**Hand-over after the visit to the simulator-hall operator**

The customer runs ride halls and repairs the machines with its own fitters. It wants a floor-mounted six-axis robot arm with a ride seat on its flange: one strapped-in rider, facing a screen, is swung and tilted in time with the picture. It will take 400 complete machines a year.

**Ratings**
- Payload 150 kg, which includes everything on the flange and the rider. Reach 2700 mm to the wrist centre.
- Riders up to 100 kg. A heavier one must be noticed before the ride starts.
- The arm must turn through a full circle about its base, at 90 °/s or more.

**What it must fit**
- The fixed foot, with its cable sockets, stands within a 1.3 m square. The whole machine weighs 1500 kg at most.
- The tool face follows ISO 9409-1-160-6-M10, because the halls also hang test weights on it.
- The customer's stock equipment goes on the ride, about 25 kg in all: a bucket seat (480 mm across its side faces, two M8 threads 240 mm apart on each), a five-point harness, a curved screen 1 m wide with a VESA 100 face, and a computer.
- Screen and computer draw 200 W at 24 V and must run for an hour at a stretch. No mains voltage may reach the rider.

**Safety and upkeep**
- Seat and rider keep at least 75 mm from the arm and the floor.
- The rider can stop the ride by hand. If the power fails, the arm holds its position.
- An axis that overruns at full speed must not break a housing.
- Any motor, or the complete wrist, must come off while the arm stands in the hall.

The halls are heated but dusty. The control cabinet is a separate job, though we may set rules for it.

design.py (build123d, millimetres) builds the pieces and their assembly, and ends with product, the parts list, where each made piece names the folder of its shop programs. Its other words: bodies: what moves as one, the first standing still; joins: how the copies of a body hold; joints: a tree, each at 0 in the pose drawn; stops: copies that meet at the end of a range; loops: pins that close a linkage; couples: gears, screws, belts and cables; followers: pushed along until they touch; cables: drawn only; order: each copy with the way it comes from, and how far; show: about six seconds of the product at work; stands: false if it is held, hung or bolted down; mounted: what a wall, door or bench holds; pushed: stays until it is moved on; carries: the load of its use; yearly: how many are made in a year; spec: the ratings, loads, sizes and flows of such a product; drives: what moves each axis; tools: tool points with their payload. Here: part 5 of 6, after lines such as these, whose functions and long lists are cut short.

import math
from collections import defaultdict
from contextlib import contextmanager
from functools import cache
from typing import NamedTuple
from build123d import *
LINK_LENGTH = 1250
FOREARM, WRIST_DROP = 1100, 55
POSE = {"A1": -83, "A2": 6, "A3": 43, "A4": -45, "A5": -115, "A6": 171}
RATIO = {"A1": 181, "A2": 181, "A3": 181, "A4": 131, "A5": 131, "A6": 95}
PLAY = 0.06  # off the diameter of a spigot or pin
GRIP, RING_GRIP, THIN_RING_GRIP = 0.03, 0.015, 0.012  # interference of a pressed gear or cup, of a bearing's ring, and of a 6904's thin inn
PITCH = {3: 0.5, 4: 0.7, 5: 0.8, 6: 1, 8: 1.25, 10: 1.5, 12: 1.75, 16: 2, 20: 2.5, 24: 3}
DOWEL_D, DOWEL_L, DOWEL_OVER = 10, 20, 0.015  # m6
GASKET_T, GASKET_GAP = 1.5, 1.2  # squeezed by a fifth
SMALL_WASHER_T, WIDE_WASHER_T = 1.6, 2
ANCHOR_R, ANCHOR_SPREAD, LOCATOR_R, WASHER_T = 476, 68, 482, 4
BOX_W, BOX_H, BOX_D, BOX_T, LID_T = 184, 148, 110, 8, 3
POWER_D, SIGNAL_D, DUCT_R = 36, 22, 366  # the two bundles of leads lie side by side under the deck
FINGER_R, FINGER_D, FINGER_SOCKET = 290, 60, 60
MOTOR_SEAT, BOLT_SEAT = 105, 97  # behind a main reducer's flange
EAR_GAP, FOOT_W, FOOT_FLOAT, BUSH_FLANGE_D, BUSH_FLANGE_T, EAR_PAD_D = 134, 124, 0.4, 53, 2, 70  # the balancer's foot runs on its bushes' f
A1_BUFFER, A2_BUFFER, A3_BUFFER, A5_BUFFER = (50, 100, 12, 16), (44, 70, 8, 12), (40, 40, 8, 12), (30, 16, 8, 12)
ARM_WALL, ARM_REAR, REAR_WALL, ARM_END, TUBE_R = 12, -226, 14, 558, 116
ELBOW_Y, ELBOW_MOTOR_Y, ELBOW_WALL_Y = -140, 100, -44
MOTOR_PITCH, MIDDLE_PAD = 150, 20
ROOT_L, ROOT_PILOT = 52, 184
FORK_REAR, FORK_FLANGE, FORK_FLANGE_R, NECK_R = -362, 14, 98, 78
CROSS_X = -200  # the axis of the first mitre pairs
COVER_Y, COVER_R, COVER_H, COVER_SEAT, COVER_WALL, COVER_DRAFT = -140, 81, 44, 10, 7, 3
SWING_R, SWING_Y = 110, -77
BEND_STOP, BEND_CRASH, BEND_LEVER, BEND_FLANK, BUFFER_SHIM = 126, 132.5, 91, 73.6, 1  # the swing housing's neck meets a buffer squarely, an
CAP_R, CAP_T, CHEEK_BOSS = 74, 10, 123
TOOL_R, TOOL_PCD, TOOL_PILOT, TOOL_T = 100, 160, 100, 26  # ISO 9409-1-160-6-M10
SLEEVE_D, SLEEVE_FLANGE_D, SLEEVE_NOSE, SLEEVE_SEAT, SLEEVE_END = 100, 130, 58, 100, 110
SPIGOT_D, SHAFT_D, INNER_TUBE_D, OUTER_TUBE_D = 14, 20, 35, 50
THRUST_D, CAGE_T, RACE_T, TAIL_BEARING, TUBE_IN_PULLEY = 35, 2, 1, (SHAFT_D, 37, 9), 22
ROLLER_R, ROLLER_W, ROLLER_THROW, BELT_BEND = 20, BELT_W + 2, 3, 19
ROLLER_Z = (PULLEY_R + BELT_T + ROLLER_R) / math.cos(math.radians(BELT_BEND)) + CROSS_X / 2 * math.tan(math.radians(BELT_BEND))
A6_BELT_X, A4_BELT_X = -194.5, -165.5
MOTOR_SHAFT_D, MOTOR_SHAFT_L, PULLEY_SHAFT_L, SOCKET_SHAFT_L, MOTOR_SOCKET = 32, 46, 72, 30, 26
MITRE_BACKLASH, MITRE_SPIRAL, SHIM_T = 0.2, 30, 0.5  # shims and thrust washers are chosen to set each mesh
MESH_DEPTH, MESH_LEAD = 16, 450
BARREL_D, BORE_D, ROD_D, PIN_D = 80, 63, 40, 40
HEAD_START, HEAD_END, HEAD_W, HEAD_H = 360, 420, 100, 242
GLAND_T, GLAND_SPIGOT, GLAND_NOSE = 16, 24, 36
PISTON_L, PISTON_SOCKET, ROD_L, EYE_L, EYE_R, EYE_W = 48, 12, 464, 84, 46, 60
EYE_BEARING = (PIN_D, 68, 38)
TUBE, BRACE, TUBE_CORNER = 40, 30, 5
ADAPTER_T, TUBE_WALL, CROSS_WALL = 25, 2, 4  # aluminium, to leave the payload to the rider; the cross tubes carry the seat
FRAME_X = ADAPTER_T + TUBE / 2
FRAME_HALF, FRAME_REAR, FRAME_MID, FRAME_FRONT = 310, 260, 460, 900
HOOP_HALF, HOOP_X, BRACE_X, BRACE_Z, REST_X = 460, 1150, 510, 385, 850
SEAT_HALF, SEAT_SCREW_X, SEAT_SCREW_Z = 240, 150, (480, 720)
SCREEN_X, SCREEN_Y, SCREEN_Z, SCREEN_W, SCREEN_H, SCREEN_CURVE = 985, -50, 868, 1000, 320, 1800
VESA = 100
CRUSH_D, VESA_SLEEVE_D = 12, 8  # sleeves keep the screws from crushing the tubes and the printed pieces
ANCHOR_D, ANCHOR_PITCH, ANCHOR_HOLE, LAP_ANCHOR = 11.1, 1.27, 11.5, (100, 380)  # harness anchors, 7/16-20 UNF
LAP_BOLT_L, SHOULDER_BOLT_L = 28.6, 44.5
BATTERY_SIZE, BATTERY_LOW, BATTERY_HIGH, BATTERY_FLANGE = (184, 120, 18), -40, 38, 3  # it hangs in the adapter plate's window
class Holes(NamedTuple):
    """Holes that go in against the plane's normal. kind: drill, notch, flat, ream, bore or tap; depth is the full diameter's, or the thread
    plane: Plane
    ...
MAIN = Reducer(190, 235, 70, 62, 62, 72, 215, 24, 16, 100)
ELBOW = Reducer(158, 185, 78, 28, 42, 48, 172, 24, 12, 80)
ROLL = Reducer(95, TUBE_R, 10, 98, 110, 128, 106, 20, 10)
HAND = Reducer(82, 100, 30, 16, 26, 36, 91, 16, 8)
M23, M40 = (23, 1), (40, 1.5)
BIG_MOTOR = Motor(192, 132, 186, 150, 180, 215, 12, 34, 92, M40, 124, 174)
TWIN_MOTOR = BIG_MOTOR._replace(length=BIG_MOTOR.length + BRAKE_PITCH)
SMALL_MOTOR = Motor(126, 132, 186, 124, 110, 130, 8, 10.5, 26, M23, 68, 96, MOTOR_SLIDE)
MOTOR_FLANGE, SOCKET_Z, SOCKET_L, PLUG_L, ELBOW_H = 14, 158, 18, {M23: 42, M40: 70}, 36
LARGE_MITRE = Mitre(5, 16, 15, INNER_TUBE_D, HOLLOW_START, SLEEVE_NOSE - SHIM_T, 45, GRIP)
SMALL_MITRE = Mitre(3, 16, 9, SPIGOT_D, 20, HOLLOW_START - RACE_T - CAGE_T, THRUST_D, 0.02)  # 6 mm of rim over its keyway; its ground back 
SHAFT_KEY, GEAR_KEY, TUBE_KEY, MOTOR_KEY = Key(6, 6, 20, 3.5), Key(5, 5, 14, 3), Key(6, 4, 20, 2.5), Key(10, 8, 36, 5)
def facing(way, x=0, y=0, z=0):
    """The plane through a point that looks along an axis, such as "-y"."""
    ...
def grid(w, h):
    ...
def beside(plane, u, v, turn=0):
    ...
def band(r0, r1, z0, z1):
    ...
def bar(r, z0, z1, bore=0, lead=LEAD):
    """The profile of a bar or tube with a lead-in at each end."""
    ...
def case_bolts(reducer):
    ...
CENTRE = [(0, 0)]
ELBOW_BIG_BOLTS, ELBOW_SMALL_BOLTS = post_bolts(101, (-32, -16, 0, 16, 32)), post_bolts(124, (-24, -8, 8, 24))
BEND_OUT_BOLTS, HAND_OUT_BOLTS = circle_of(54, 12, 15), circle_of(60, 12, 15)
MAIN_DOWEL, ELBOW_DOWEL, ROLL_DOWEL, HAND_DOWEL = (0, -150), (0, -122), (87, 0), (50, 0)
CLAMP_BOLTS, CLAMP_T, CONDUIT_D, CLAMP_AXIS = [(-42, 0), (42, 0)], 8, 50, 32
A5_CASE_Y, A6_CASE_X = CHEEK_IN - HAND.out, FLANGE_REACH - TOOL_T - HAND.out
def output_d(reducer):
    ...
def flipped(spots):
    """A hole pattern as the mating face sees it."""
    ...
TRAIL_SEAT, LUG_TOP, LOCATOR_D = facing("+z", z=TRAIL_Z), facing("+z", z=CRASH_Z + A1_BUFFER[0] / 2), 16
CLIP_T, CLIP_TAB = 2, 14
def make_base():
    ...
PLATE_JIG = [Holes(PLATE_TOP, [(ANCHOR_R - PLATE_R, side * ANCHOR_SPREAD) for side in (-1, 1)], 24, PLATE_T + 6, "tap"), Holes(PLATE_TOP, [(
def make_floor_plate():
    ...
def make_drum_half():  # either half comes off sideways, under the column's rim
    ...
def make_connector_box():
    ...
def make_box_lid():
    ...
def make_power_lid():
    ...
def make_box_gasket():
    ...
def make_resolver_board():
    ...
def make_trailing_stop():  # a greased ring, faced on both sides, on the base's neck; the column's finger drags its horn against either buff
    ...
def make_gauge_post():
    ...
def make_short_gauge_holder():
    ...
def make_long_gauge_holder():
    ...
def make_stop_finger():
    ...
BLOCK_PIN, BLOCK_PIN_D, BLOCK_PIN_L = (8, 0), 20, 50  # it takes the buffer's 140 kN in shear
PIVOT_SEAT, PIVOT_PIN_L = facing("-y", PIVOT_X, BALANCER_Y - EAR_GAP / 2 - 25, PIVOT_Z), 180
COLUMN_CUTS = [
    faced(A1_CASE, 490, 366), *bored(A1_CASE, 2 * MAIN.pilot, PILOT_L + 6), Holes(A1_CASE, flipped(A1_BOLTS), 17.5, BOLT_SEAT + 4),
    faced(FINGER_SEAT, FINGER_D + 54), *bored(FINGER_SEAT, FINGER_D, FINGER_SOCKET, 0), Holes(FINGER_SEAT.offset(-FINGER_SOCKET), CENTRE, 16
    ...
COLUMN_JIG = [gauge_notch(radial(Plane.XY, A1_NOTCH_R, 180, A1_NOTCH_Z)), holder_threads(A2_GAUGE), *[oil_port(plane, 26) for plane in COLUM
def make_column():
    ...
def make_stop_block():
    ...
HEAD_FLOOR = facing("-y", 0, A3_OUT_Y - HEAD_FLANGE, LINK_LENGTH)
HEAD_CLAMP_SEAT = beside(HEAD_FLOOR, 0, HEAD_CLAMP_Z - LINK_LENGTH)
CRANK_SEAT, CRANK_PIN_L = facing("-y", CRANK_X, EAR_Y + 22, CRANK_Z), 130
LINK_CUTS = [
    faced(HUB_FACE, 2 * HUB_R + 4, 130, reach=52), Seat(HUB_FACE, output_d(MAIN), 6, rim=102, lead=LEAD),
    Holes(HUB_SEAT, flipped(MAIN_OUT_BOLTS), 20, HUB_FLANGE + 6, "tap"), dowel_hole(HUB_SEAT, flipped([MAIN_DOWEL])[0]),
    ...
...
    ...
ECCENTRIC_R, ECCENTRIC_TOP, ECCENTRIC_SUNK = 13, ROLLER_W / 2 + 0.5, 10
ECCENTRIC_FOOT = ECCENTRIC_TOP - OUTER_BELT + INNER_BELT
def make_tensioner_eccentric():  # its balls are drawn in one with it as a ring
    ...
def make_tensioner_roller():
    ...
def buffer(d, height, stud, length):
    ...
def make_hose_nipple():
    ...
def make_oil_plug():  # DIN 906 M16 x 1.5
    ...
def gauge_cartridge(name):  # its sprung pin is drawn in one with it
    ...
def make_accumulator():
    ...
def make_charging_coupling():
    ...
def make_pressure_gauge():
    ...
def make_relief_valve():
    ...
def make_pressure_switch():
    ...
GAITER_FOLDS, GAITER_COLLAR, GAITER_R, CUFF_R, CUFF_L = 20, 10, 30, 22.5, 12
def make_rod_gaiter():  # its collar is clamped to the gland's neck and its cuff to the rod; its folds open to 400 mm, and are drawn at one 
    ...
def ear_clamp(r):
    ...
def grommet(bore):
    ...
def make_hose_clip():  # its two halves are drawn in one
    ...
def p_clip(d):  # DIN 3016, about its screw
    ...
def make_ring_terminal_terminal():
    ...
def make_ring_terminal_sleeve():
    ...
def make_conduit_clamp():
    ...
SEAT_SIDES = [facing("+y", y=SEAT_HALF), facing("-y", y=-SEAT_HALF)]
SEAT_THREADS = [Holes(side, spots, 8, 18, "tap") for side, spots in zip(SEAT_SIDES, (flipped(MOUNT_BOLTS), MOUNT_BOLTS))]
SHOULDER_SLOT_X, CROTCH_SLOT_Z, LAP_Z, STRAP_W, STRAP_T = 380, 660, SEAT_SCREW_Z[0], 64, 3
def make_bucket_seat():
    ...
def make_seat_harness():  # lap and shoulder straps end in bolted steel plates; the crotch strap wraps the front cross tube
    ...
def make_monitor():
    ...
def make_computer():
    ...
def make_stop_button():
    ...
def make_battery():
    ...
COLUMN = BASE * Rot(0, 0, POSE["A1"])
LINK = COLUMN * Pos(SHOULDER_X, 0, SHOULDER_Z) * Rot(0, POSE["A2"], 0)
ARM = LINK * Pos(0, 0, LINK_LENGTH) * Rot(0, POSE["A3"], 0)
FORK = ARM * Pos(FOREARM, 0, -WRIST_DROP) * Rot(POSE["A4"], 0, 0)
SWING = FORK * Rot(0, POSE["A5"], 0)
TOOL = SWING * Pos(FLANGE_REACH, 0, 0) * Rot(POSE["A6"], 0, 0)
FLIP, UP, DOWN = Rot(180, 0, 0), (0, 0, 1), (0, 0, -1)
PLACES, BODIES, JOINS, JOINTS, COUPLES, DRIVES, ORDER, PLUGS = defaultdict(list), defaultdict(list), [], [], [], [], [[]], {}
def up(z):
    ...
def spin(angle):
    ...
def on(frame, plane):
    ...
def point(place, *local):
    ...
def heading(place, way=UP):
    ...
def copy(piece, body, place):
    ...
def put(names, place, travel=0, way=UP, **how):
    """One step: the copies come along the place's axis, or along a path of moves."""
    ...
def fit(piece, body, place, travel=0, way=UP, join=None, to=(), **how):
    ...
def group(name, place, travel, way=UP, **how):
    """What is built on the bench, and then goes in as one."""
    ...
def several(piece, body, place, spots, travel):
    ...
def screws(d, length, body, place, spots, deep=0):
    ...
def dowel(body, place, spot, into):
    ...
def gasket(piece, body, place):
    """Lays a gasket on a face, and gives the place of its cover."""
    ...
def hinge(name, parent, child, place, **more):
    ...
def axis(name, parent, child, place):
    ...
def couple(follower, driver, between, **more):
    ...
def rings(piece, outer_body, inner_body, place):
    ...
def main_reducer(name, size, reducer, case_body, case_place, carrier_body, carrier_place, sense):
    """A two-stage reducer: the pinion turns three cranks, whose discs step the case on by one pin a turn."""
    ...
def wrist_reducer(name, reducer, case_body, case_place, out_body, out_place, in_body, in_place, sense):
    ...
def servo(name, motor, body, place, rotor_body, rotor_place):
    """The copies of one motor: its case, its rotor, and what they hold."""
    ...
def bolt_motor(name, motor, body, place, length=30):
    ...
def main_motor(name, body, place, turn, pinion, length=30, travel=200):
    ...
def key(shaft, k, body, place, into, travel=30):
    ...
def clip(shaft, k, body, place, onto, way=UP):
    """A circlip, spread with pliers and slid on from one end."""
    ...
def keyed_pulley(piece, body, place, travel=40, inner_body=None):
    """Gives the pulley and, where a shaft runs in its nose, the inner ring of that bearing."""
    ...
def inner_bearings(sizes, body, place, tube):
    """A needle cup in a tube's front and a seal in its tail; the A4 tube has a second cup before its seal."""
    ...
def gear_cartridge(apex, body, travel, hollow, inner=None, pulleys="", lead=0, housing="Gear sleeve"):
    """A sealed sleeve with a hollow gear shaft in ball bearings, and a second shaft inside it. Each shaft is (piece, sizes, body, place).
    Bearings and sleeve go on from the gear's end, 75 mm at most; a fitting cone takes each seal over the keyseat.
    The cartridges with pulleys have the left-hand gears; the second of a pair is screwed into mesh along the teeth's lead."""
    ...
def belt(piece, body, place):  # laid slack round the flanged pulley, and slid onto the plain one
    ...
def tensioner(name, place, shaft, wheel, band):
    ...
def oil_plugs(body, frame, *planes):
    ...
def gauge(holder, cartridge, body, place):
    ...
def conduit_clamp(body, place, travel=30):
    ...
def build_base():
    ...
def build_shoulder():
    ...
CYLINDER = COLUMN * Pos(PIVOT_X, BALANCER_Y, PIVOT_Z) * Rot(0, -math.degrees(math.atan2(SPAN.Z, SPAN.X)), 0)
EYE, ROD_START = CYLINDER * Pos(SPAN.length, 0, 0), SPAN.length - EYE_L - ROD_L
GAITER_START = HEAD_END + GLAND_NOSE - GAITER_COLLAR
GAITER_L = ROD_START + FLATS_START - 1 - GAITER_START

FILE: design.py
def build_balancer():
    """It is pinned in empty, then charged with oil to 140 bar with the link arm upright. With that level it has 200 bar and gives 6.7 kN m; a fast stroke reaches 250 bar,
    and 290 at 55 C. The relief valve opens at 320, under the vessels' 350; below 125 bar the switch stops the robot, while the gas still bears on the oil."""
    along, across = on(CYLINDER, facing("+x")), facing("+y").location
    with group("counterbalance", CYLINDER, [(-130, 0, 0), (0, 0, 400)]):
        foot = fit("Balancer foot", "cylinder", CYLINDER)
        barrel = fit("Balancer barrel", "cylinder", along, 30, join="weld", to=[foot])  # MAG fillets
        fit("Balancer head", "cylinder", CYLINDER, 30, (1, 0, 0), "weld", [barrel])
        for side in (Location(), FLIP):
            fit("Pivot bush", "cylinder", CYLINDER * across * side * up(FOOT_W / 2), 50, join="press", to=[foot])
        with group("piston and rod", along, HEAD_END):
            piston, seat = along * up(ROD_START - PISTON_FLOOR), on(CYLINDER, GLAND_SEAT)
            fit("Balancer rod", "rod", along * up(ROD_START))
            with group("gland", along, ROD_L, DOWN):  # from the piston's end, so that no lip passes the flats
                gland = fit("Balancer gland", "cylinder", seat)
                fit("Rod seal", "cylinder", seat * up(ROD_SEAL_GROOVE[2]) * FLIP, 20, join="press", to=[gland])
                fit("Rod wiper", "cylinder", seat * up(WIPER_GROOVE[1]), 20, join="press", to=[gland])
                fit("O-ring", "cylinder", seat * up(GLAND_GROOVE + GROOVE_W / 2), 30, DOWN, "press", [gland])
            with group("piston", piston, 60, DOWN):
                head = fit("Balancer piston", "rod", piston)
                fit("Piston O-ring", "rod", piston * up(sum(ROD_RING_GROOVE[1:]) / 2), 20, join="press", to=[head])
                fit("Piston seal", "rod", piston * up(PISTON_GROOVES[0][1]), 30, DOWN, "press", [head])
                for _, z in PISTON_GROOVES[1:]:
                    fit("Guide ring", "rod", piston * up(z), in_place="opened")
        screws(8, 30, "cylinder", seat * up(GLAND_T), GLAND_BOLTS)
        with group("gaiter", along, 260):
            gaiter = fit("Rod gaiter", "cylinder", along * up(GAITER_START), join="press", to=[gland])
            fit("Collar clamp", "cylinder", along * up(GAITER_START + 2), 20, DOWN, "crimp", [gaiter])
        fit("Gaiter clamp", "cylinder", along * up(GAITER_START + GAITER_L - 9), 80, join="crimp", to=[gaiter])
        with group("rod eye", along, 40):
            eye, race = fit("Balancer eye", "rod", EYE), EYE * across * up(-EYE_BEARING[2] / 2)
            JOINS.append([put(rings("Eye bearing", "rod", "link arm", race), race, 60)[0], eye, "press"])
        for plane in VESSEL_SEATS:
            fit("Accumulator", "cylinder", on(CYLINDER, plane), 20)
        fit("Charging coupling", "cylinder", on(CYLINDER, CHARGE_SEAT), 30)
        oil_plugs("cylinder", CYLINDER, HEAD_ENDS[0])
        fit("Relief valve", "cylinder", on(CYLINDER, HEAD_ENDS[1]), 60)
        fit("Pressure switch", "cylinder", on(CYLINDER, SWITCH_SEAT), 30)
        fit("Pressure gauge", "cylinder", on(CYLINDER, GAUGE_SEAT), 30)
    fit("Pivot pin", "column", on(COLUMN, PIVOT_SEAT), PIVOT_PIN_L + 40)
    fit("Eye pin", "link arm", on(LINK, CRANK_SEAT), CRANK_PIN_L + 50)
    hinge("balancer pivot", "column", "cylinder", CYLINDER * across)
    JOINTS.append({"name": "balancer stroke", "type": "slide", "on": "cylinder", "moves": "rod", "at": point(along, 0, 0, HEAD_END), "axis": heading(along)})


def build_elbow():
    case, carrier = on(ARM, A3_CASE), on(LINK, facing("-y", 0, ELBOW_Y, LINK_LENGTH))
    axis("A3", "link arm", "arm", carrier * FLIP)
    with group("arm", case, 150, DOWN):
        arm = fit("Arm housing", "arm", ARM)
        fit("Pinion seal", "arm", case * up(-ELBOW_POCKET - ELBOW_SEAL[2]), 100, join="press", to=[arm])
        reducer = put(main_reducer("A3", "Elbow", ELBOW, "arm", case, "link arm", carrier, 1), case, 360)
        screws(12, 50, "arm", case * up(ELBOW.thick), case_bolts(ELBOW))
        main_motor("A3", "arm", on(ARM, A3_MOTOR), 180, reducer[2], 35)
        for seat in LUG_SEATS:
            fit("A3 buffer", "arm", on(ARM, seat), 30)
        oil_plugs("arm", ARM, ARM_PORT)
        fit("Conduit clip", "arm", on(ARM, LUG_CLIP_SEAT), 40)
        screws(6, 12, "arm", on(ARM, LUG_CLIP_SEAT) * up(CLIP_T), CENTRE, 40)
        fit("Long gauge cartridge", "arm", on(ARM, ARM_GAUGE), 100)
        JOINS.extend([plug, arm, "press"] for plug in several("Hole plug", "arm", on(ARM, ARM_TOOLING[0].plane) * up(-16), ARM_TOOLING[0].spots, 30))
    screws(16, 55, "link arm", on(LINK, HEAD_FLOOR), ELBOW_BIG_BOLTS, 150)
    screws(10, 45, "link arm", on(LINK, HEAD_FLOOR), ELBOW_SMALL_BOLTS, 150)
    conduit_clamp("link arm", on(LINK, HEAD_CLAMP_SEAT), 220)
    conduit_clamp("arm", on(ARM, TOP_CLAMP_SEAT))

def build_wrist():
    # the three long shafts lie with their keys toward the belt window; mating spiral mitre gears stand half a tooth apart and run in oil
    rear, neck, cross, bend, nose = on(ARM, facing("-x", APEX_X, 0, -WRIST_DROP)), on(FORK, NECK_APEX), on(FORK, CROSS_APEX), on(FORK, BEND_APEX), on(SWING, NOSE_APEX)
    large, small = (180 / gear.teeth for gear in (LARGE_MITRE, SMALL_MITRE))
    root, a5_case, a6_case, flange = on(ARM, ARM_FRONT), on(SWING, A5_CASE), on(SWING, A6_CASE), on(TOOL, facing("+x"))
    a4_out, a5_out, a6_out = on(FORK, facing("+x", FORK_REAR - ROLL.out)), on(FORK, A5_CASE), flange * up(-TOOL_T - HAND.out)
    axis("A4", "arm", "fork", a4_out)
    axis("A5", "fork", "swing housing", a5_out * up(-A5_CASE_Y))
    axis("A6", "swing housing", "flange", a6_out)
    for body, parent, place in (("A4 tube", "arm", rear), ("A5 shaft", "fork", neck), ("A6 tube", "fork", neck), ("A5 cross shaft", "fork", cross), ("A6 cross shaft", "fork", cross),
                                ("A5 input", "fork", bend), ("A6 bend shaft", "swing housing", bend), ("A6 input", "swing housing", nose)):
        hinge(body, parent, body, place * up(SLEEVE_SEAT))

    bearing = put(rings("Rear bearing", "arm", "A4 tube", on(ARM, BULKHEAD) * up(-REAR_BEARING[2])), rear, 130)
    fit("Bearing retainer", "arm", on(ARM, BULKHEAD), 120)
    screws(4, 10, "arm", on(ARM, BULKHEAD) * up(RETAINER_T), RETAINER_BOLTS, 100)
    with group("A4 tube", root, 760):
        a4_tube = fit("A4 drive tube", "A4 tube", rear)
        inner_bearings(A4_TUBE, "A4 tube", rear, a4_tube)
        clip(A4_TUBE, 0, "A4 tube", rear, a4_tube)
    clip(A4_TUBE, 1, "A4 tube", rear, a4_tube)
    with group("wrist root", root, 90):
        housing = fit("Wrist root", "arm", root)
        fit("Root seal", "arm", root * up(ROOT_WEB - ROOT_SEAL[2]), 60, join="press", to=[housing])
        oil_plugs("arm", root, ROOT_PORT)
    key(A4_TUBE, 0, "A4 tube", rear, a4_tube, [(0, 0, 10), (-40, 0, 0)])
    put(wrist_reducer("A4", ROLL, "arm", root * up(ROOT_L), "fork", a4_out, "A4 tube", root * up(ROOT_L), 1), root, 50)
    screws(10, 170, "arm", root * up(ROOT_L + ROLL.thick), case_bolts(ROLL))

    with group("wrist", root, 1000):
        fork = fit("Wrist fork", "fork", FORK)
        dowel("fork", on(FORK, FORK_BACK), flipped([ROLL_DOWEL])[0], fork)
        for seat in FORK_BUFFERS:  # each shim is chosen so that the cast neck meets its buffer a degree past the range
            fit("Buffer shim", "fork", on(FORK, seat), 260)
            fit("Stop buffer", "fork", on(FORK, seat) * up(BUFFER_SHIM), 260)
        with group("swing housing", FORK, 260):
            swing = fit("Swing housing", "swing housing", SWING)
            support = put(rings("Support bearing", "swing housing", "fork", bend * up(SUPPORT_NOSE)), bend, 30)
            fit("Bend seal", "swing housing", bend * up(-SWING_Y) * FLIP, 20, DOWN, "press", [swing])
            put(wrist_reducer("A5", HAND, "swing housing", a5_case, "fork", a5_out, "A5 input", a5_out, -1), a5_case, 80)
            screws(8, 30, "swing housing", a5_case * up(HAND.thick), case_bolts(HAND), 20)
            oil_plugs("swing housing", SWING, SWING_PORT)
        fit("Pull dowel", "fork", a5_out * Pos(*HAND_DOWEL, HAND.out - DOWEL_L / 2), 50, join="press", to=[fork])
        fit("Cheek cap", "fork", on(FORK, CHEEK), 40)
        screws(8, 50, "fork", on(FORK, CHEEK) * up(CAP_T), BEND_OUT_BOLTS)
        at_bend = gear_cartridge(bend, "fork", 250, ("Hollow shaft", HOLLOW_SHAFT, "A6 bend shaft", on(SWING, BEND_APEX) * spin(large)),
                                 ("Bend shaft", BEND_SHAFT, "A5 input", bend), "Bend pulley", housing="Bend sleeve")
        at_nose = gear_cartridge(nose, "swing housing", 150, ("Hollow shaft", HOLLOW_SHAFT, "A6 input", nose), lead=MESH_LEAD)
        put(wrist_reducer("A6", HAND, "swing housing", a6_case, "flange", a6_out, "A6 input", a6_case, -1), a6_case, 70)
        screws(8, 30, "swing housing", a6_case * up(HAND.thick), case_bolts(HAND))
        with group("tool flange", flange, 30):
            tool = fit("Tool flange", "flange", flange)
            dowel("flange", flange * up(-TOOL_T) * FLIP, flipped([HAND_DOWEL])[0], tool)
            dowel("flange", flange, TOOL_DOWEL, tool)
        screws(8, 30, "flange", flange * up(-TOOL_SUNK), HAND_OUT_BOLTS, 10)
        at_cross = gear_cartridge(cross, "fork", 140, ("Hollow shaft", HOLLOW_SHAFT, "A6 cross shaft", cross * spin(large - POSE["A4"])),
                                  ("Cross shaft", CROSS_SHAFT, "A5 cross shaft", cross * spin(small - POSE["A4"])), "Pulley")
        at_neck = gear_cartridge(neck, "fork", 150, ("A6 drive tube", A6_TUBE, "A6 tube", rear), ("A5 drive shaft", A5_SHAFT, "A5 shaft", rear), lead=MESH_LEAD)
        inner_belt, outer_belt = (belt("Wrist belt", "fork", bend * Pos(CROSS_X / 2, 0, z)) for z in (INNER_BELT, OUTER_BELT))
        rollers = bend * Pos(CROSS_X / 2, ROLLER_Z)
        fit("Tensioner spacer", "fork", on(FORK, ROLLER_SEAT), 70)
        tensioner("A6", rollers * up(INNER_BELT), "A6 cross shaft", at_cross["inner pulley"], inner_belt)
        tensioner("A5", rollers * up(OUTER_BELT), "A5 cross shaft", at_cross["outer pulley"], outer_belt)
        screws(8, 80, "fork", rollers * up(OUTER_BELT + ECCENTRIC_TOP - ECCENTRIC_SUNK), [(ROLLER_THROW, 0)])
        cover = gasket("Wrist gasket", "fork", on(FORK, COVER_FACE))
        fit("Wrist cover", "fork", cover, 40)
        screws(6, 20, "fork", cover * up(COVER_SEAT), COVER_BOLTS, 30)
        oil_plugs("fork", FORK, *FORK_PORTS, Plane(on(COVER_FACE.location * up(GASKET_GAP), COVER_PORT)))
        fit("Gauge cartridge", "fork", on(FORK, FORK_GAUGE), 30)
        gauge("Short gauge holder", "Short gauge cartridge", "swing housing", on(SWING, SWING_GAUGE))
    for turn in (0, 180):
        seat = on(FORK, FORK_BOLT_SEAT) * spin(turn)
        fit("Washer segment", "fork", seat, 150, (0, 1, 0))
        several("Screw M10x35", "fork", seat * up(SEGMENT_T), SEGMENT_JIG[0].spots, [(0, 0, 37), (0, 250, 0)])
    gauge("Short gauge holder", "Gauge cartridge", "arm", on(root * up(ROOT_L), A4_GAUGE))

    driven = {}
    for name, sizes, tube, piece, x, inside in (("A4", A4_TUBE, a4_tube, "Pulley 50", A4_BELT_X, None), ("A6", A6_TUBE, at_neck["hollow"], "Plain pulley 35", A6_BELT_X, "A5 shaft")):
        key(sizes, 1, f"{name} tube", rear, tube, 100)
        driven[name], _ = keyed_pulley(piece, f"{name} tube", rear * up(APEX_X - x), 120, inside)
    clip(A5_SHAFT, 0, "A5 shaft", rear, at_neck["shaft"])
    key(A5_SHAFT, 1, "A5 shaft", rear, at_neck["shaft"], [(0, 0, 10), (60, 0, 0)])
    for name, x, row in (("A4", A4_BELT_X, 1), ("A6", A6_BELT_X, -1)):  # each motor is drawn outward against its belt, and then screwed tight
        seat, body = on(ARM, WRIST_MOTOR_SEATS[name]), f"{name} rotor"
        with group(f"{name} motor", seat, 110):
            put(servo(name, SMALL_MOTOR, "arm", seat, body, seat), seat)
            driver, _ = keyed_pulley("Motor pulley", body, seat * up(ARM_REAR - x) * FLIP)
        hinge(body, "arm", body, seat)
        couple(body, f"{name} tube", [driver, driven[name]], belt=belt("Motor belt", "arm", on(ARM, facing("+x", x, 0, row * MOTOR_PITCH / 2 - WRIST_DROP)) * spin(90)))
        bolt_motor(name, SMALL_MOTOR, "arm", seat)
    seat = on(ARM, WRIST_MOTOR_SEATS["A5"])
    put(servo("A5", SMALL_MOTOR, "arm", seat, "A5 shaft", seat), seat, 230)
    bolt_motor("A5", SMALL_MOTOR, "arm", seat)
    cover = gasket("Belt gasket", "arm", on(ARM, WINDOW))
    fit("Belt cover", "arm", cover, 40)
    screws(6, 12, "arm", cover * up(LID_T), WINDOW_BOLTS)

    # The shafts slide in the keyed sockets of the reducers and the A5 motor, so the wrist draws off whole
    JOINS.extend([*pair, "press"] for pair in ((bearing[0], "Arm housing-1"), (bearing[1], a4_tube), (support[0], swing), (support[1], at_bend["sleeve"])))
    couple("A5 cross shaft", "A5 input", [at_cross["outer pulley"], at_bend["outer pulley"]], belt=outer_belt)
    couple("A5 shaft", "A5 cross shaft", [at_neck["small gear"], at_cross["small gear"]], ratio=-1)
    couple("A6 bend shaft", "A6 input", [at_bend["large gear"], at_nose["large gear"]], ratio=-1)
    couple("A6 cross shaft", "A6 bend shaft", [at_cross["inner pulley"], at_bend["inner pulley"]], belt=inner_belt)
    couple("A6 tube", "A6 cross shaft", [at_neck["large gear"], at_cross["large gear"]], ratio=-1)


def crush_sleeves(piece, place, spots, tube):
    JOINS.extend([sleeve, tube, "press"] for sleeve in several(piece, "flange", place, spots, 64))


PRINT_GRIP = TUBE + BRACKET_T


def through_bolts(place, spots, tube):
    """Through a printed piece and a tube; a sleeve through both takes the screw's force between two wide washers."""
    back = place * up(-PRINT_GRIP) * FLIP
    crush_sleeves("Long crush sleeve", place * up(-PRINT_GRIP), spots, tube)
    several("Wide washer", "flange", place, spots, 20)
    screws(8, 70, "flange", place * up(WIDE_WASHER_T), spots)
    several("Wide washer", "flange", back, spots, 20)
    several("Lock nut", "flange", back * up(WIDE_WASHER_T), spots, 20)


def build_ride():
    flange, ahead, from_aside = on(TOOL, facing("+x")), (1, 0, 0), [(0, 0, 30), (300, 0, 0)]
    fit("Centring ring", "flange", flange, 20)

    def weld(piece, place, to, way=ahead):  # pulsed MIG fillets with 5356 wire, in a jig; the frame is sized for under half its T6 yield beside the welds, and isn't aged again
        name = put([copy(piece, "flange", TOOL * place)], TOOL, 80, way)[0]
        JOINS.extend([name, other, "weld"] for other in to)
        return name

    with group("ride frame", flange, 30):
        plate = fit("Adapter plate", "flange", flange)
        crosses = [weld("Cross tube", Pos(FRAME_X, TUBE / 2 - FRAME_HALF, z) * spin(90), [plate]) for z in (FRAME_REAR, FRAME_MID)]
        sides = [weld("Side tube", Pos(FRAME_X, y, FRAME_FRONT + TUBE / 2) * Rot(0, 90, 0), crosses) for y in (FRAME_HALF, -FRAME_HALF)]
        crosses.append(weld("Cross tube", Pos(FRAME_X, TUBE / 2 - FRAME_HALF, FRAME_FRONT) * spin(90), sides))
        for y, turn in ((SEAT_HALF + MOUNT_T, 0), (-SEAT_HALF, 180)):
            mount = weld("Seat mount", facing("-y", y=y).location, crosses)
            weld("Seat gusset", up(FRAME_MID) * Rot(turn, 0, 0) * Pos(FRAME_TOP, SEAT_HALF + MOUNT_T, -MOUNT_T / 2), [mount, crosses[1]])
        posts = [weld("Frame post", up(FRAME_FRONT) * Rot(turn, 0, 0) * up(-FRAME_FRONT) * POST.place, [side]) for turn, side in zip((0, 180), sides)]
        top = weld("Top tube", Pos(HOOP_X, -TOP_TUBE.length / 2, FRAME_FRONT) * spin(90), posts)
        weld("Left brace", LEFT_BRACE.place, [sides[0], posts[0]], (0, 1, 0))
        weld("Right brace", RIGHT_BRACE.place, [sides[1], posts[1]], (0, -1, 0))
    several("Flange washer", "flange", flange * up(ADAPTER_T), TOOL_BOLTS, 20)  # hardened, they keep the heads from sinking into the plate
    screws(10, 40, "flange", flange * up(ADAPTER_T + WIDE_WASHER_T), TOOL_BOLTS)
    fit("Battery", "flange", on(flange, BATTERY_SEAT), 100)
    screws(6, 12, "flange", on(flange, BATTERY_SEAT) * up(BATTERY_FLANGE), BATTERY_BOLTS, 40)
    computer = flange * Pos(FRAME_HALF, COMPUTER_Z, ADAPTER_T) * spin(90)
    crush_sleeves("Crush sleeve", computer, COMPUTER_BOLTS, sides[0])
    fit("Computer", "flange", computer, 40, DOWN)
    screws(8, 50, "flange", computer * up(TUBE), COMPUTER_BOLTS)
    # the anchor bolts go from behind through the frame's plates and the straps' end plates, and are tightened to 40 N m
    anchors = [("Lap anchor bolt", on(TOOL, side), spots, MOUNT_T) for side, spots in zip(SEAT_SIDES, (flipped([LAP_ANCHOR]), [LAP_ANCHOR]))]
    anchors.append(("Shoulder anchor bolt", flange, STRAP_BOLTS, ADAPTER_T))
    for piece, back, spots, thick in anchors:
        several(piece, "flange", back * FLIP, flipped(spots), thick + 24)
    button = on(TOOL, beside(SEAT_SIDES[1].offset(MOUNT_T), *BUTTON_AT))
    fit("Stop button", "flange", button, 150, ahead)
    screws(6, 18, "flange", button * up(-MOUNT_T) * FLIP, BUTTON_BOLTS)
    fit("Bucket seat", "flange", TOOL, 300, ahead)
    for holes in SEAT_THREADS:
        several("Washer", "flange", on(TOOL, holes.plane) * up(MOUNT_T), holes.spots, from_aside)
        several("Screw M8x25", "flange", on(TOOL, holes.plane) * up(MOUNT_T + SMALL_WASHER_T), holes.spots, from_aside)
    fit("Seat harness", "flange", TOOL, in_place="threaded")
    for _, back, spots, thick in anchors:
        several("Anchor washer", "flange", back * up(thick + STRAP_T), spots, from_aside)
        several("Anchor nut", "flange", back * up(thick + STRAP_T + WIDE_WASHER_T), spots, from_aside)
    for side, post in zip((1, -1), posts):
        rest = TOOL * Pos(FRAME_TOP, side * FRAME_HALF, FRAME_FRONT) * spin(side * POST_LEAN) * Pos(REST_AT, 0)
        fit("Monitor rest", "flange", rest, 60, (0, 1, 0))
        through_bolts(rest * up(REST_HALF), CENTRE, post)
    screen = TOOL * Pos(SCREEN_X, SCREEN_Y, SCREEN_Z)
    over = TOOL * Pos(HOOP_X, SCREEN_Y, FRAME_FRONT) * spin(90)
    fit("Monitor bracket", "flange", screen, 80)
    through_bolts(over * up(TUBE / 2 + BRACKET_T), BRACKET_BOLTS, top)
    fit("Monitor", "flange", screen, 60, DOWN)
    several("VESA sleeve", "flange", screen, grid(VESA, VESA), 80)
    several("VESA washer", "flange", screen * up(BRACKET_FLOOR), grid(VESA, VESA), 70)
    screws(4, 20, "flange", screen * up(BRACKET_FLOOR + 1), grid(VESA, VESA), 60)


for stage in (build_base, build_shoulder, build_balancer, build_elbow, build_wrist, build_ride):
    stage()


def copies(piece, shape):
    return [place * shape for place in PLACES[piece]]


if __name__ == "__main__":
    assembly = Compound(children=[
        *copies("Floor plate", make_floor_plate()),  # Floor plate
        *copies("Locating pin", plain(bar((LOCATOR_D + DOWEL_OVER) / 2, 0, 45, lead=1.6))),  # Locating pin
        *copies("Base", make_base()),  # Base
        *copies("Foot washer", plain(band(12.5, 22, 0, WASHER_T))),  # Foot washer
        *copies("Foot bolt", make_foot_bolt()),  # Foot bolt
        *copies("Stop pin", plain(bar((BLOCK_PIN_D + DOWEL_OVER) / 2, 0, BLOCK_PIN_L, lead=2))),  # Stop pin
        *copies("Trailing stop", make_trailing_stop()),  # Trailing stop
        *copies("A1 buffer", buffer(*A1_BUFFER)),  # A1 buffer
        *copies("Hose nipple", make_hose_nipple()),  # Hose nipple
        *copies("Dowel", plain(bar((DOWEL_D + DOWEL_OVER) / 2, 0, DOWEL_L, lead=1))),  # Dowel
        *copies("Main reducer case", reducer_case(MAIN, MAIN_CASE_HOLES)),  # Main reducer case
        *copies("Main reducer carrier", reducer_carrier(MAIN, MAIN_CARRIER_HOLES)),  # Main reducer carrier
        *copies("Main reducer pinion", reducer_pinion(MAIN, MOTOR_SEAT)),  # Main reducer pinion
        *copies("Main reducer seal", lip_seal(output_d(MAIN), output_d(MAIN) + 20, 12)),  # Main reducer seal
        *copies("Main bearing outer ring", outer_ring(*main_bearing(MAIN))),  # Main bearing outer ring
        *copies("Main bearing inner ring", inner_ring(*main_bearing(MAIN))),  # Main bearing inner ring
        *copies("Main reducer crank", reducer_crank(MAIN)),  # Main reducer crank
        *copies("Main reducer spur gear", reducer_spur(MAIN)),  # Main reducer spur gear
        *copies("Main reducer rear disc", reducer_disc(MAIN, 1)),  # Main reducer rear disc
        *copies("Main reducer front disc", reducer_disc(MAIN, -1)),  # Main reducer front disc
        *copies("Screw M20x160", cap_screw(20, 160)),  # Screw M20x160
        *copies("Hose clip", make_hose_clip()),  # Hose clip
        *copies("Screw M6x45", cap_screw(6, 45)),  # Screw M6x45
        *copies("Conduit clip", p_clip(CONDUIT_D)),  # Conduit clip

        *copies("Screw M6x12", cap_screw(6, 12)),  # Screw M6x12
        *copies("Connector box", make_connector_box()),  # Connector box
        *copies("Screw M8x20", cap_screw(8, 20)),  # Screw M8x20
        *copies("Power grommet", grommet(POWER_D)),  # Power grommet
        *copies("Earth terminal", make_ring_terminal_terminal()),  # Earth terminal
        *copies("Earth terminal sleeve", make_ring_terminal_sleeve()),  # Earth terminal sleeve
        *copies("Screw M4x8", cap_screw(4, 8)),  # Screw M4x8
        *copies("Box gasket", make_box_gasket()),  # Box gasket
        *copies("Box lid", make_box_lid()),  # Box lid
        *copies("Power lid", make_power_lid()),  # Power lid
        *copies("Power socket", make_power_socket()),  # Power socket
        *copies("Screw M4x10", cap_screw(4, 10)),  # Screw M4x10
        *copies("Screw M5x12", cap_screw(5, 12)),  # Screw M5x12
        *copies("Signal grommet", grommet(SIGNAL_D)),  # Signal grommet
        *copies("Resolver board", make_resolver_board()),  # Resolver board
        *copies("Signal socket", base_socket()),  # Signal socket
        *copies("Column", make_column()),  # Column
        *copies("Stop finger", make_stop_finger()),  # Stop finger
        *copies("Screw M16x130", cap_screw(16, 130)),  # Screw M16x130
        *copies("Main motor case", motor_case(BIG_MOTOR)),  # Main motor case
        *copies("A2 motor case", motor_case(TWIN_MOTOR)),  # A2 motor case
        *copies("Main motor rotor", motor_rotor(BIG_MOTOR, MOTOR_SHAFT_L, MOTOR_KEY)),  # Main motor rotor
        *copies("A2 motor rotor", motor_rotor(TWIN_MOTOR, MOTOR_SHAFT_L, MOTOR_KEY)),  # A2 motor rotor
        *copies("Main motor stator", motor_stator(BIG_MOTOR)),  # Main motor stator
        *copies("Main motor brake", motor_brake(BIG_MOTOR)),  # Main motor brake
        *copies("Main motor resolver", motor_resolver(BIG_MOTOR)),  # Main motor resolver
        *copies("Main motor bearing outer ring", outer_ring(*MOTOR_BEARING)),  # Main motor bearing outer ring
        *copies("Main motor bearing inner ring", inner_ring(*MOTOR_BEARING)),  # Main motor bearing inner ring
        *copies("Screw M12x30", cap_screw(12, 30)),  # Screw M12x30
        *copies("Power plug", round_plug(M40)),  # Power plug
        *copies("Resolver plug", round_plug(M23)),  # Resolver plug
        *copies("Drum half", make_drum_half()),  # Drum half
        *copies("Stop block", make_stop_block()),  # Stop block
        *copies("Screw M12x80", cap_screw(12, 80)),  # Screw M12x80
        *copies("A2 buffer", buffer(*A2_BUFFER)),  # A2 buffer
        *copies("A3 buffer", buffer(*A3_BUFFER)),  # A3 buffer
        *copies("Stop buffer", buffer(*A5_BUFFER)),  # Stop buffer
        *copies("Buffer shim", plain(band(4.2, A5_BUFFER[0] / 2, 0, BUFFER_SHIM))),  # Buffer shim
        *copies("Link arm", make_link_arm()),  # Link arm
        *copies("Conduit clamp", make_conduit_clamp()),  # Conduit clamp
        *copies("Oil plug", make_oil_plug()),  # Oil plug
        *copies("Gauge cartridge", gauge_cartridge("Gauge cartridge")),  # Gauge cartridge
        *copies("Short gauge cartridge", gauge_cartridge("Short gauge cartridge")),  # Short gauge cartridge
        *copies("Long gauge cartridge", gauge_cartridge("Long gauge cartridge")),  # Long gauge cartridge
        *copies("Gauge post", make_gauge_post()),  # Gauge post
        *copies("Short gauge holder", make_short_gauge_holder()),  # Short gauge holder
        *copies("Long gauge holder", make_long_gauge_holder()),  # Long gauge holder
        *copies("Balancer foot", make_balancer_foot()),  # Balancer foot
        *copies("Balancer barrel", make_balancer_barrel()),  # Balancer barrel
        *copies("Balancer head", make_balancer_head()),  # Balancer head
        *copies("Pivot bush", make_pivot_bush()),  # Pivot bush
        *copies("Balancer rod", make_balancer_rod()),  # Balancer rod
        *copies("Balancer piston", make_balancer_piston()),  # Balancer piston
        *copies("O-ring", make_o_ring()),  # O-ring
        *copies("Piston seal", plain(bar(BORE_D / 2 + 0.8, 0.1, PISTON_RING_W - 0.1, SEAL_GROOVE_R - 0.2, 2))),  # Piston seal
        *copies("Guide ring", plain(band(GUIDE_GROOVE_R, (BORE_D - PLAY) / 2, 0.1, PISTON_RING_W - 0.1))),  # Guide ring
        *copies("Balancer gland", make_balancer_gland()),  # Balancer gland
        *copies("Rod seal", make_rod_seal()),  # Rod seal
        *copies("Rod wiper", make_rod_wiper()),  # Rod wiper
        *copies("Piston O-ring", make_piston_o_ring()),  # Piston O-ring
        *copies("Screw M8x30", cap_screw(8, 30)),  # Screw M8x30
        *copies("Rod gaiter", make_rod_gaiter()),  # Rod gaiter
        *copies("Gaiter clamp", ear_clamp(CUFF_R)),  # Gaiter clamp
        *copies("Collar clamp", ear_clamp(GAITER_R)),  # Collar clamp
        *copies("Balancer eye", make_balancer_eye()),  # Balancer eye
        *copies("Eye bearing outer ring", make_eye_bearing_outer_ring()),  # Eye bearing outer ring
        *copies("Eye bearing inner ring", make_eye_bearing_inner_ring()),  # Eye bearing inner ring
        *copies("Relief valve", make_relief_valve()),  # Relief valve
        *copies("Pressure switch", make_pressure_switch()),  # Pressure switch
        *copies("Accumulator", make_accumulator()),  # Accumulator
        *copies("Charging coupling", make_charging_coupling()),  # Charging coupling
        *copies("Pressure gauge", make_pressure_gauge()),  # Pressure gauge
        *copies("Pivot pin", make_pivot_pin()),  # Pivot pin
        *copies("Eye pin", make_eye_pin()),  # Eye pin
        *copies("Arm housing", make_arm_housing()),  # Arm housing
        *copies("Pinion seal", lip_seal(*ELBOW_SEAL)),  # Pinion seal

        *copies("Elbow reducer case", reducer_case(ELBOW, through_holes(ELBOW))),  # Elbow reducer case
        *copies("Elbow reducer carrier", reducer_carrier(ELBOW, ELBOW_CARRIER_HOLES)),  # Elbow reducer carrier
        *copies("Elbow reducer pinion", reducer_pinion(ELBOW, ELBOW_MOTOR_Y - ELBOW_Y)),  # Elbow reducer pinion
        *copies("Elbow reducer seal", lip_seal(output_d(ELBOW), output_d(ELBOW) + 20, 12)),  # Elbow reducer seal
        *copies("Elbow bearing outer ring", outer_ring(*main_bearing(ELBOW))),  # Elbow bearing outer ring
        *copies("Elbow bearing inner ring", inner_ring(*main_bearing(ELBOW))),  # Elbow bearing inner ring
        *copies("Elbow reducer crank", reducer_crank(ELBOW)),  # Elbow reducer crank
        *copies("Elbow reducer spur gear", reducer_spur(ELBOW)),  # Elbow reducer spur gear
        *copies("Elbow reducer rear disc", reducer_disc(ELBOW, 1)),  # Elbow reducer rear disc
        *copies("Elbow reducer front disc", reducer_disc(ELBOW, -1)),  # Elbow reducer front disc
        *copies("Screw M12x50", cap_screw(12, 50)),  # Screw M12x50
        *copies("Screw M12x35", cap_screw(12, 35)),  # Screw M12x35
        *copies("Hole plug", plain(bar(3.75, 0, 10))),  # Hole plug
        *copies("Screw M16x55", cap_screw(16, 55)),  # Screw M16x55
        *copies("Screw M10x45", cap_screw(10, 45)),  # Screw M10x45
        *copies("Rear bearing outer ring", outer_ring(*REAR_BEARING)),  # Rear bearing outer ring
        *copies("Rear bearing inner ring", inner_ring(*REAR_BEARING)),  # Rear bearing inner ring
        *copies("A4 drive tube", make_a4_drive_tube()),  # A4 drive tube
        *copies("Large needle bearing", needle_bearing(INNER_TUBE_D)),  # Large needle bearing
        *copies("Wrist root", make_wrist_root()),  # Wrist root
        *copies("Root seal", lip_seal(*ROOT_SEAL)),  # Root seal
        *copies("Key", parallel_key(TUBE_KEY)),  # Key
        *copies("Shaft key", parallel_key(SHAFT_KEY)),  # Shaft key
        *copies("Gear key", parallel_key(GEAR_KEY)),  # Gear key
        *copies("Circlip 20", circlip(SHAFT_D)),  # Circlip 20
        *copies("Circlip 35", circlip(INNER_TUBE_D)),  # Circlip 35
        *copies("Circlip 50", circlip(OUTER_TUBE_D)),  # Circlip 50
        *copies("Bearing retainer", make_bearing_retainer()),  # Bearing retainer
        *copies("Large seal ring", seal_ring(INNER_TUBE_D)),  # Large seal ring
        *copies("Small seal ring", seal_ring(SHAFT_D)),  # Small seal ring
        *copies("A4 reducer case", wrist_case(ROLL)),  # A4 reducer case
        *copies("A4 reducer output", make_a4_reducer_output()),  # A4 reducer output
        *copies("A4 reducer input", wrist_input(ROLL, OUTER_TUBE_D, -ROLL.back, 40)),  # A4 reducer input
        *copies("A4 reducer seal", wrist_seal(ROLL)),  # A4 reducer seal
        *copies("A4 bearing outer ring", outer_ring(*wrist_bearing(ROLL))),  # A4 bearing outer ring
        *copies("A4 bearing inner ring", inner_ring(*wrist_bearing(ROLL))),  # A4 bearing inner ring
        *copies("Screw M10x170", cap_screw(10, 170)),  # Screw M10x170
        *copies("Wrist fork", make_wrist_fork()),  # Wrist fork
        *copies("Swing housing", make_swing_housing()),  # Swing housing
        *copies("Support bearing outer ring", outer_ring(*SUPPORT_BEARING)),  # Support bearing outer ring
        *copies("Support bearing inner ring", inner_ring(*SUPPORT_BEARING)),  # Support bearing inner ring
        *copies("Bend seal", lip_seal(*BEND_SEAL)),  # Bend seal
        *copies("Gear sleeve", make_gear_sleeve()),  # Gear sleeve
        *copies("Bend sleeve", make_bend_sleeve()),  # Bend sleeve
        *copies("Sleeve bearing outer ring", outer_ring(*SLEEVE_BEARING)),  # Sleeve bearing outer ring
        *copies("Sleeve bearing inner ring", inner_ring(*SLEEVE_BEARING)),  # Sleeve bearing inner ring
        *copies("Hollow shaft", make_hollow_shaft()),  # Hollow shaft
        *copies("Large mitre gear", make_large_mitre_gear()),  # Large mitre gear
        *copies("Left large mitre gear", make_left_large_mitre_gear()),  # Left large mitre gear
        *copies("Gear shim", plain(band(INNER_TUBE_D / 2 + 0.05, LARGE_MITRE.hub / 2, 0, SHIM_T))),  # Gear shim
        *copies("Sleeve seal", lip_seal(*SLEEVE_SEAL)),  # Sleeve seal
        *copies("Screw M6x20", cap_screw(6, 20)),  # Screw M6x20
        *copies("A6 reducer case", wrist_case(HAND)),  # A6 reducer case
        *copies("A6 reducer output", hand_output(HAND_OUT_HOLES)),  # A6 reducer output
        *copies("A6 reducer input", wrist_input(HAND, INNER_TUBE_D, SLEEVE_END + 3 - A6_CASE_X)),  # A6 reducer input
        *copies("A6 reducer seal", wrist_seal(HAND)),  # A6 reducer seal
        *copies("A6 bearing outer ring", outer_ring(*wrist_bearing(HAND))),  # A6 bearing outer ring
        *copies("A6 bearing inner ring", inner_ring(*wrist_bearing(HAND))),  # A6 bearing inner ring
        *copies("Tool flange", make_tool_flange()),  # Tool flange
        *copies("A5 reducer case", wrist_case(HAND)),  # A5 reducer case
        *copies("A5 reducer output", hand_output(BEND_OUT_HOLES)),  # A5 reducer output
        *copies("A5 reducer input", wrist_input(HAND, SHAFT_D, -HAND.back)),  # A5 reducer input
        *copies("A5 reducer seal", wrist_seal(HAND)),  # A5 reducer seal
        *copies("A5 bearing outer ring", outer_ring(*wrist_bearing(HAND))),  # A5 bearing outer ring
        *copies("A5 bearing inner ring", inner_ring(*wrist_bearing(HAND))),  # A5 bearing inner ring
        *copies("Cheek cap", make_cheek_cap()),  # Cheek cap
        *copies("Screw M8x50", cap_screw(8, 50)),  # Screw M8x50
        *copies("Small needle bearing", needle_bearing(SHAFT_D)),  # Small needle bearing
        *copies("Pulley 35", pulley("Pulley 35")),  # Pulley 35
        *copies("Bend pulley 35", pulley("Bend pulley 35")),  # Bend pulley 35
        *copies("Set screw", make_set_screw()),  # Set screw
        *copies("Set collar", make_set_collar()),  # Set collar

        *copies("Bend shaft", make_bend_shaft()),  # Bend shaft
        *copies("Thrust washer", plain(band(SHAFT_D / 2 + 0.05, THRUST_D / 2, 0, RACE_T))),  # Thrust washer
        *copies("Thrust needle cage", make_thrust_needle_cage()),  # Thrust needle cage
        *copies("Tail bearing outer ring", outer_ring(*TAIL_BEARING)),  # Tail bearing outer ring
        *copies("Tail bearing inner ring", inner_ring(*TAIL_BEARING, THIN_RING_GRIP)),  # Tail bearing inner ring
        *copies("Pulley 20", pulley("Pulley 20")),  # Pulley 20
        *copies("Bend pulley 20", pulley("Bend pulley 20")),  # Bend pulley 20
        *copies("Cross shaft", make_cross_shaft()),  # Cross shaft
        *copies("Small mitre gear", make_small_mitre_gear()),  # Small mitre gear
        *copies("Left small mitre gear", make_left_small_mitre_gear()),  # Left small mitre gear
        *copies("A6 drive tube", make_a6_drive_tube()),  # A6 drive tube
        *copies("Steady bush", plain(bar((STEADY_BUSH[1] - PLAY) / 2, 0, STEADY_BUSH[2], (SHAFT_D + PLAY) / 2, 0.4))),  # Steady bush
        *copies("A5 drive shaft", make_a5_drive_shaft()),  # A5 drive shaft
        *copies("Wrist belt", make_wrist_belt()),  # Wrist belt
        *copies("Tensioner spacer", plain(band(4.2, 12, 0, INNER_BELT + ECCENTRIC_FOOT - SLEEVE_SEAT))),  # Tensioner spacer
        *copies("Tensioner eccentric", make_tensioner_eccentric()),  # Tensioner eccentric
        *copies("Tensioner roller", make_tensioner_roller()),  # Tensioner roller
        *copies("Wrist gasket", make_wrist_gasket()),  # Wrist gasket
        *copies("Wrist cover", make_wrist_cover()),  # Wrist cover
        *copies("Washer segment", make_washer_segment()),  # Washer segment
        *copies("Pull dowel", make_pull_dowel()),  # Pull dowel
        *copies("Pulley 50", pulley("Pulley 50")),  # Pulley 50
        *copies("Plain pulley 35", pulley("Plain pulley 35")),  # Plain pulley 35
        *copies("Wrist motor case", motor_case(SMALL_MOTOR)),  # Wrist motor case
        *copies("Wrist motor rotor", motor_rotor(SMALL_MOTOR, PULLEY_SHAFT_L, MOTOR_KEY._replace(length=45))),  # Wrist motor rotor
        *copies("A5 motor rotor", motor_rotor(SMALL_MOTOR, SOCKET_SHAFT_L)),  # A5 motor rotor
        *copies("Wrist motor stator", motor_stator(SMALL_MOTOR)),  # Wrist motor stator
        *copies("Wrist motor brake", motor_brake(SMALL_MOTOR)),  # Wrist motor brake
        *copies("Wrist motor resolver", motor_resolver(SMALL_MOTOR)),  # Wrist motor resolver
        *copies("Wrist motor bearing outer ring", outer_ring(*MOTOR_BEARING)),  # Wrist motor bearing outer ring
        *copies("Wrist motor bearing inner ring", inner_ring(*MOTOR_BEARING)),  # Wrist motor bearing inner ring
        *copies("Angled power plug", round_plug(M23, angled=True)),  # Angled power plug
        *copies("Angled resolver plug", round_plug(M23, angled=True)),  # Angled resolver plug
        *copies("Motor belt", toothed_belt(MOTOR_PITCH)),  # Motor belt
        *copies("Motor pulley", pulley("Motor pulley")),  # Motor pulley
        *copies("Belt gasket", make_belt_gasket()),  # Belt gasket
        *copies("Belt cover", make_belt_cover()),  # Belt cover
        *copies("Centring ring", make_centring_ring()),  # Centring ring
        *copies("Adapter plate", make_adapter_plate()),  # Adapter plate
        *copies("Cross tube", make_cross_tube()),  # Cross tube
        *copies("Side tube", make_side_tube()),  # Side tube
        *copies("Seat mount", make_seat_mount()),  # Seat mount
        *copies("Seat gusset", make_seat_gusset()),  # Seat gusset
        *copies("Frame post", make_frame_post()),  # Frame post
        *copies("Top tube", make_top_tube()),  # Top tube
        *copies("Left brace", make_left_brace()),  # Left brace
        *copies("Right brace", make_right_brace()),  # Right brace
        *copies("Screw M10x35", cap_screw(10, 35)),  # Screw M10x35
        *copies("Flange washer", plain(band(5.25, 10, 0, WIDE_WASHER_T))),  # Flange washer
        *copies("Screw M10x40", cap_screw(10, 40)),  # Screw M10x40
        *copies("Crush sleeve", plain(bar((CRUSH_D + GRIP) / 2, 0, TUBE, 4.2, 0.4))),  # Crush sleeve
        *copies("Computer", make_computer()),  # Computer
        *copies("Bucket seat", make_bucket_seat()),  # Bucket seat
        *copies("Screw M8x25", cap_screw(8, 25)),  # Screw M8x25
        *copies("Seat harness", make_seat_harness()),  # Seat harness
        *copies("Battery", make_battery()),  # Battery
        *copies("Stop button", make_stop_button()),  # Stop button
        *copies("Screw M6x18", cap_screw(6, 18)),  # Screw M6x18
        *copies("Lap anchor bolt", anchor_bolt(LAP_BOLT_L)),  # Lap anchor bolt
        *copies("Shoulder anchor bolt", anchor_bolt(SHOULDER_BOLT_L)),  # Shoulder anchor bolt
        *copies("Anchor washer", plain(band(6, 12, 0, WIDE_WASHER_T))),  # Anchor washer
        *copies("Anchor nut", make_anchor_nut()),  # Anchor nut
        *copies("Long crush sleeve", plain(bar((CRUSH_D + GRIP) / 2, 0, PRINT_GRIP, 4.2, 0.4))),  # Long crush sleeve
        *copies("Wide washer", plain(band(4.2, 12, 0, WIDE_WASHER_T))),  # Wide washer
        *copies("VESA sleeve", plain(band(2.15, VESA_SLEEVE_D / 2, 0, BRACKET_FLOOR))),  # VESA sleeve
        *copies("VESA washer", plain(band(2.15, 6, 0, 1))),  # VESA washer
        *copies("Lock nut", make_lock_nut()),  # Lock nut
        *copies("Monitor rest", make_monitor_rest()),  # Monitor rest
        *copies("Washer", plain(band(4.2, 8, 0, SMALL_WASHER_T))),  # Washer
        *copies("Screw M8x70", cap_screw(8, 70)),  # Screw M8x70
        *copies("Screw M8x80", cap_screw(8, 80)),  # Screw M8x80
        *copies("Monitor bracket", make_monitor_bracket()),  # Monitor bracket
        *copies("Monitor", make_monitor()),  # Monitor
        *copies("Screw M4x20", cap_screw(4, 20)),  # Screw M4x20
    ])

# ================================================================ the product
ORANGE, BLACK, STEEL = "#f0701e paint", "#17181b paint", "ground steel"
IRON, ALLOY, MILD, SHAFTING = "ductile iron", "aluminium A356", "mild steel S235", "hardened shaft steel"


def thread(male, d, start, end, pitch=0):
    return {"male": male, "d": d, "pitch": pitch or PITCH[d], "from": [round(v, 4) for v in start], "to": [round(v, 4) for v in end]}


def axial(male, d, z0, z1, pitch=0):
    return thread(male, d, (0, 0, z0), (0, 0, z1), pitch)


def tapped(*features):
    return [thread(False, f.d, f.plane.from_local_coords((*spot, 0)), f.plane.from_local_coords((*spot, -f.depth)), f.pitch)
            for f in features if isinstance(f, Holes) and f.kind == "tap" for spot in f.spots]


def made(material, finish, *names, **more):
    return {name: {"folder": name.lower().replace(" ", "_"), "material": material, "finish": finish, **more} for name in names}


def bought(name, what, grams, finish=STEEL, material="steel", **more):
    return {name: {"bought": what, "material": material, "finish": finish, "grams": grams, **more}}


def rubber(name, what, grams, **more):
    return bought(name, what, grams, "black rubber", "rubber NBR", **more)


def bearing_rings(name, what, grams):
    return {**bought(name + " outer ring", what, round(0.38 * grams), material="bearing steel"), **bought(name + " inner ring", what, round(0.62 * grams), material="bearing steel")}


def main_reducer_pieces(size, what, finish, grams, case_holes, carrier_holes):
    case, carrier, disc, crank, spur, pinion, bearing, seal = grams
    name = f"{size} reducer "
    return {**bought(name + "case", what, case, finish, threads=tapped(*case_holes)), **bought(name + "carrier", what, carrier, threads=tapped(*carrier_holes)),
            **bought(name + "rear disc", what, disc), **bought(name + "front disc", what, disc), **bought(name + "crank", what, crank), **bought(name + "spur gear", what, spur),
            **bought(name + "pinion", what, pinion), **rubber(name + "seal", what, seal), **bearing_rings(f"{size} bearing", what, bearing)}


def wrist_reducer_pieces(name, rating, finish, grams, holes, case_holes=()):
    case, output, shaft, bearing = grams
    what = f"cycloidal reducer {RATIO[name]}:1, {rating}, sealed, with output bearings"
    return {**bought(f"{name} reducer case", what, case, finish, threads=tapped(*case_holes)), **bought(f"{name} reducer output", what, output, finish, threads=tapped(*holes)),
            **bought(f"{name} reducer input", what, shaft), **rubber(f"{name} reducer seal", what, 40), **bearing_rings(f"{name} bearing", what, bearing)}


def motor_pieces(size, motor, rating, grams):
    what = f"AC servo motor {rating}, {motor.rated} N m at stall, 560 V link, IP65, flange and shaft end to order, with shaft seal, 24 V {1.2 * motor.rated:.0f} N m holding brake{' (two in line for A2)' * (motor is BIG_MOTOR)}, resolver and temperature sensor"
    sockets = [thread(True, d, socket.from_local_coords((0, 0, 4)), socket.from_local_coords((0, 0, SOCKET_L)), pitch) for socket, (d, pitch) in motor_sockets(motor)]
    case, stator, rotor, brake = grams
    return {**bought(f"{size} motor case", what, case, "#26262a paint", "aluminium", threads=sockets), **bought(f"{size} motor stator", what, stator, "copper"),
            **bought(f"{size} motor rotor", what, rotor), **(bought("A5 motor rotor", what, rotor - 250) if motor is SMALL_MOTOR else
               {**bought("A2 motor rotor", what, rotor + 320), **bought("A2 motor case", what, case + 1150, "#26262a paint", "aluminium", threads=sockets)}), **bought(f"{size} motor brake", what, brake, "blackened steel"),
            **bought(f"{size} motor resolver", what, 250, "zinc steel"), **bearing_rings(f"{size} motor bearing", what, 150)}


def crash_buffer(name, size, kilonewtons, stroke, grams):
    d, height, stud, length = size
    what = f"single-use crash buffer {d} x {height}, steel crush tube, {kilonewtons} kN over {stroke} mm, stud M{stud}"
    return bought(f"{name} buffer", what, grams, BLACK, threads=[axial(True, stud, 0, -length)])


TENSIONER = "eccentric belt tension roller 40 x 27, throw 3, sealed ball bearing"
PIECES = {
    **made(IRON, ORANGE, "Base"),
    **made(IRON, ORANGE, "Column", threads=tapped(*COLUMN_CUTS, *COLUMN_JIG)), **made(IRON, ORANGE, "Link arm", threads=tapped(*LINK_CUTS, *LINK_JIG)),
    **made(ALLOY, ORANGE, "Arm housing", "Wrist fork", "Swing housing", "Wrist cover"), **made(ALLOY, BLACK, "Connector box"),
    **made("steel DC01", "#2c2c30 paint", "Drum half"), **made("rubber NBR", "black rubber", "Box gasket", "Belt gasket", "Wrist gasket"),
    **made("aluminium 5052-H32", BLACK, "Box lid", "Power lid"), **made("aluminium 5052-H32", ORANGE, "Belt cover"),
    **made("FR4", "green plastic", "Resolver board"),
    **made("structural steel S355", "blackened steel", "Trailing stop"), **made(MILD, "blackened steel", "Gauge post", "Short gauge holder", "Long gauge holder"),
    **made("steel C45", ORANGE, "Stop block", "Cheek cap"),
    **made("alloy steel 42CrMo4", "blackened steel", "Stop finger", threads=[axial(True, 16, -FINGER_SOCKET - 4, -FINGER_SOCKET - 20)]),
    **made("aluminium 6061-T6", ORANGE, "Wrist root"),
    **made("alloy steel 42CrMo4", "blackened steel", "Tool flange"),
    **made("steel C45", "blackened steel", "Gear sleeve", "Bend sleeve", "Centring ring", "Washer segment"),
    **made("case-hardening steel 16MnCr5", STEEL, "Large mitre gear", "Small mitre gear", "Left large mitre gear", "Left small mitre gear"),
    **made("steel DC01", "blackened steel", "Bearing retainer"),
    **made(SHAFTING, STEEL, "A4 drive tube", "A5 drive shaft", "A6 drive tube", "Hollow shaft", "Cross shaft", "Bend shaft"),
    **made("structural steel S355", BLACK, "Balancer foot", "Balancer barrel", "Balancer head"),
    **made("cast iron", "blackened steel", "Balancer gland"), **made("cast iron", "steel", "Balancer piston", threads=[axial(False, 24, PISTON_FLOOR, 0)]),
    **made("alloy steel 42CrMo4", "chrome", "Balancer rod", threads=[axial(True, 24, -RELIEF_L, -STUD_L), axial(True, 24, ROD_L + RELIEF_L, ROD_L + STUD_L)]),
    **made("steel C45", BLACK, "Balancer eye", threads=tapped(*EYE_CUTS)),
    **made("alloy steel 42CrMo4", "blackened steel", "Pivot pin", threads=[axial(True, 24, -PIVOT_PIN_L - RELIEF_L, -PIVOT_PIN_L - STUD_L)]),
    **made("alloy steel 42CrMo4", "blackened steel", "Eye pin", threads=[axial(True, 24, -CRANK_PIN_L - RELIEF_L, -CRANK_PIN_L - STUD_L)]),
    **made("aluminium 6061-T6", BLACK, "Adapter plate", "Seat mount", "Seat gusset", "Cross tube", "Side tube", "Top tube", "Frame post", "Left brace", "Right brace"),
    **made(MILD, "grey paint", "Floor plate", threads=tapped(*PLATE_JIG)),
    **made("PETG", "black plastic", "Monitor bracket"), **made("PETG", "light grey plastic", "Monitor rest"),
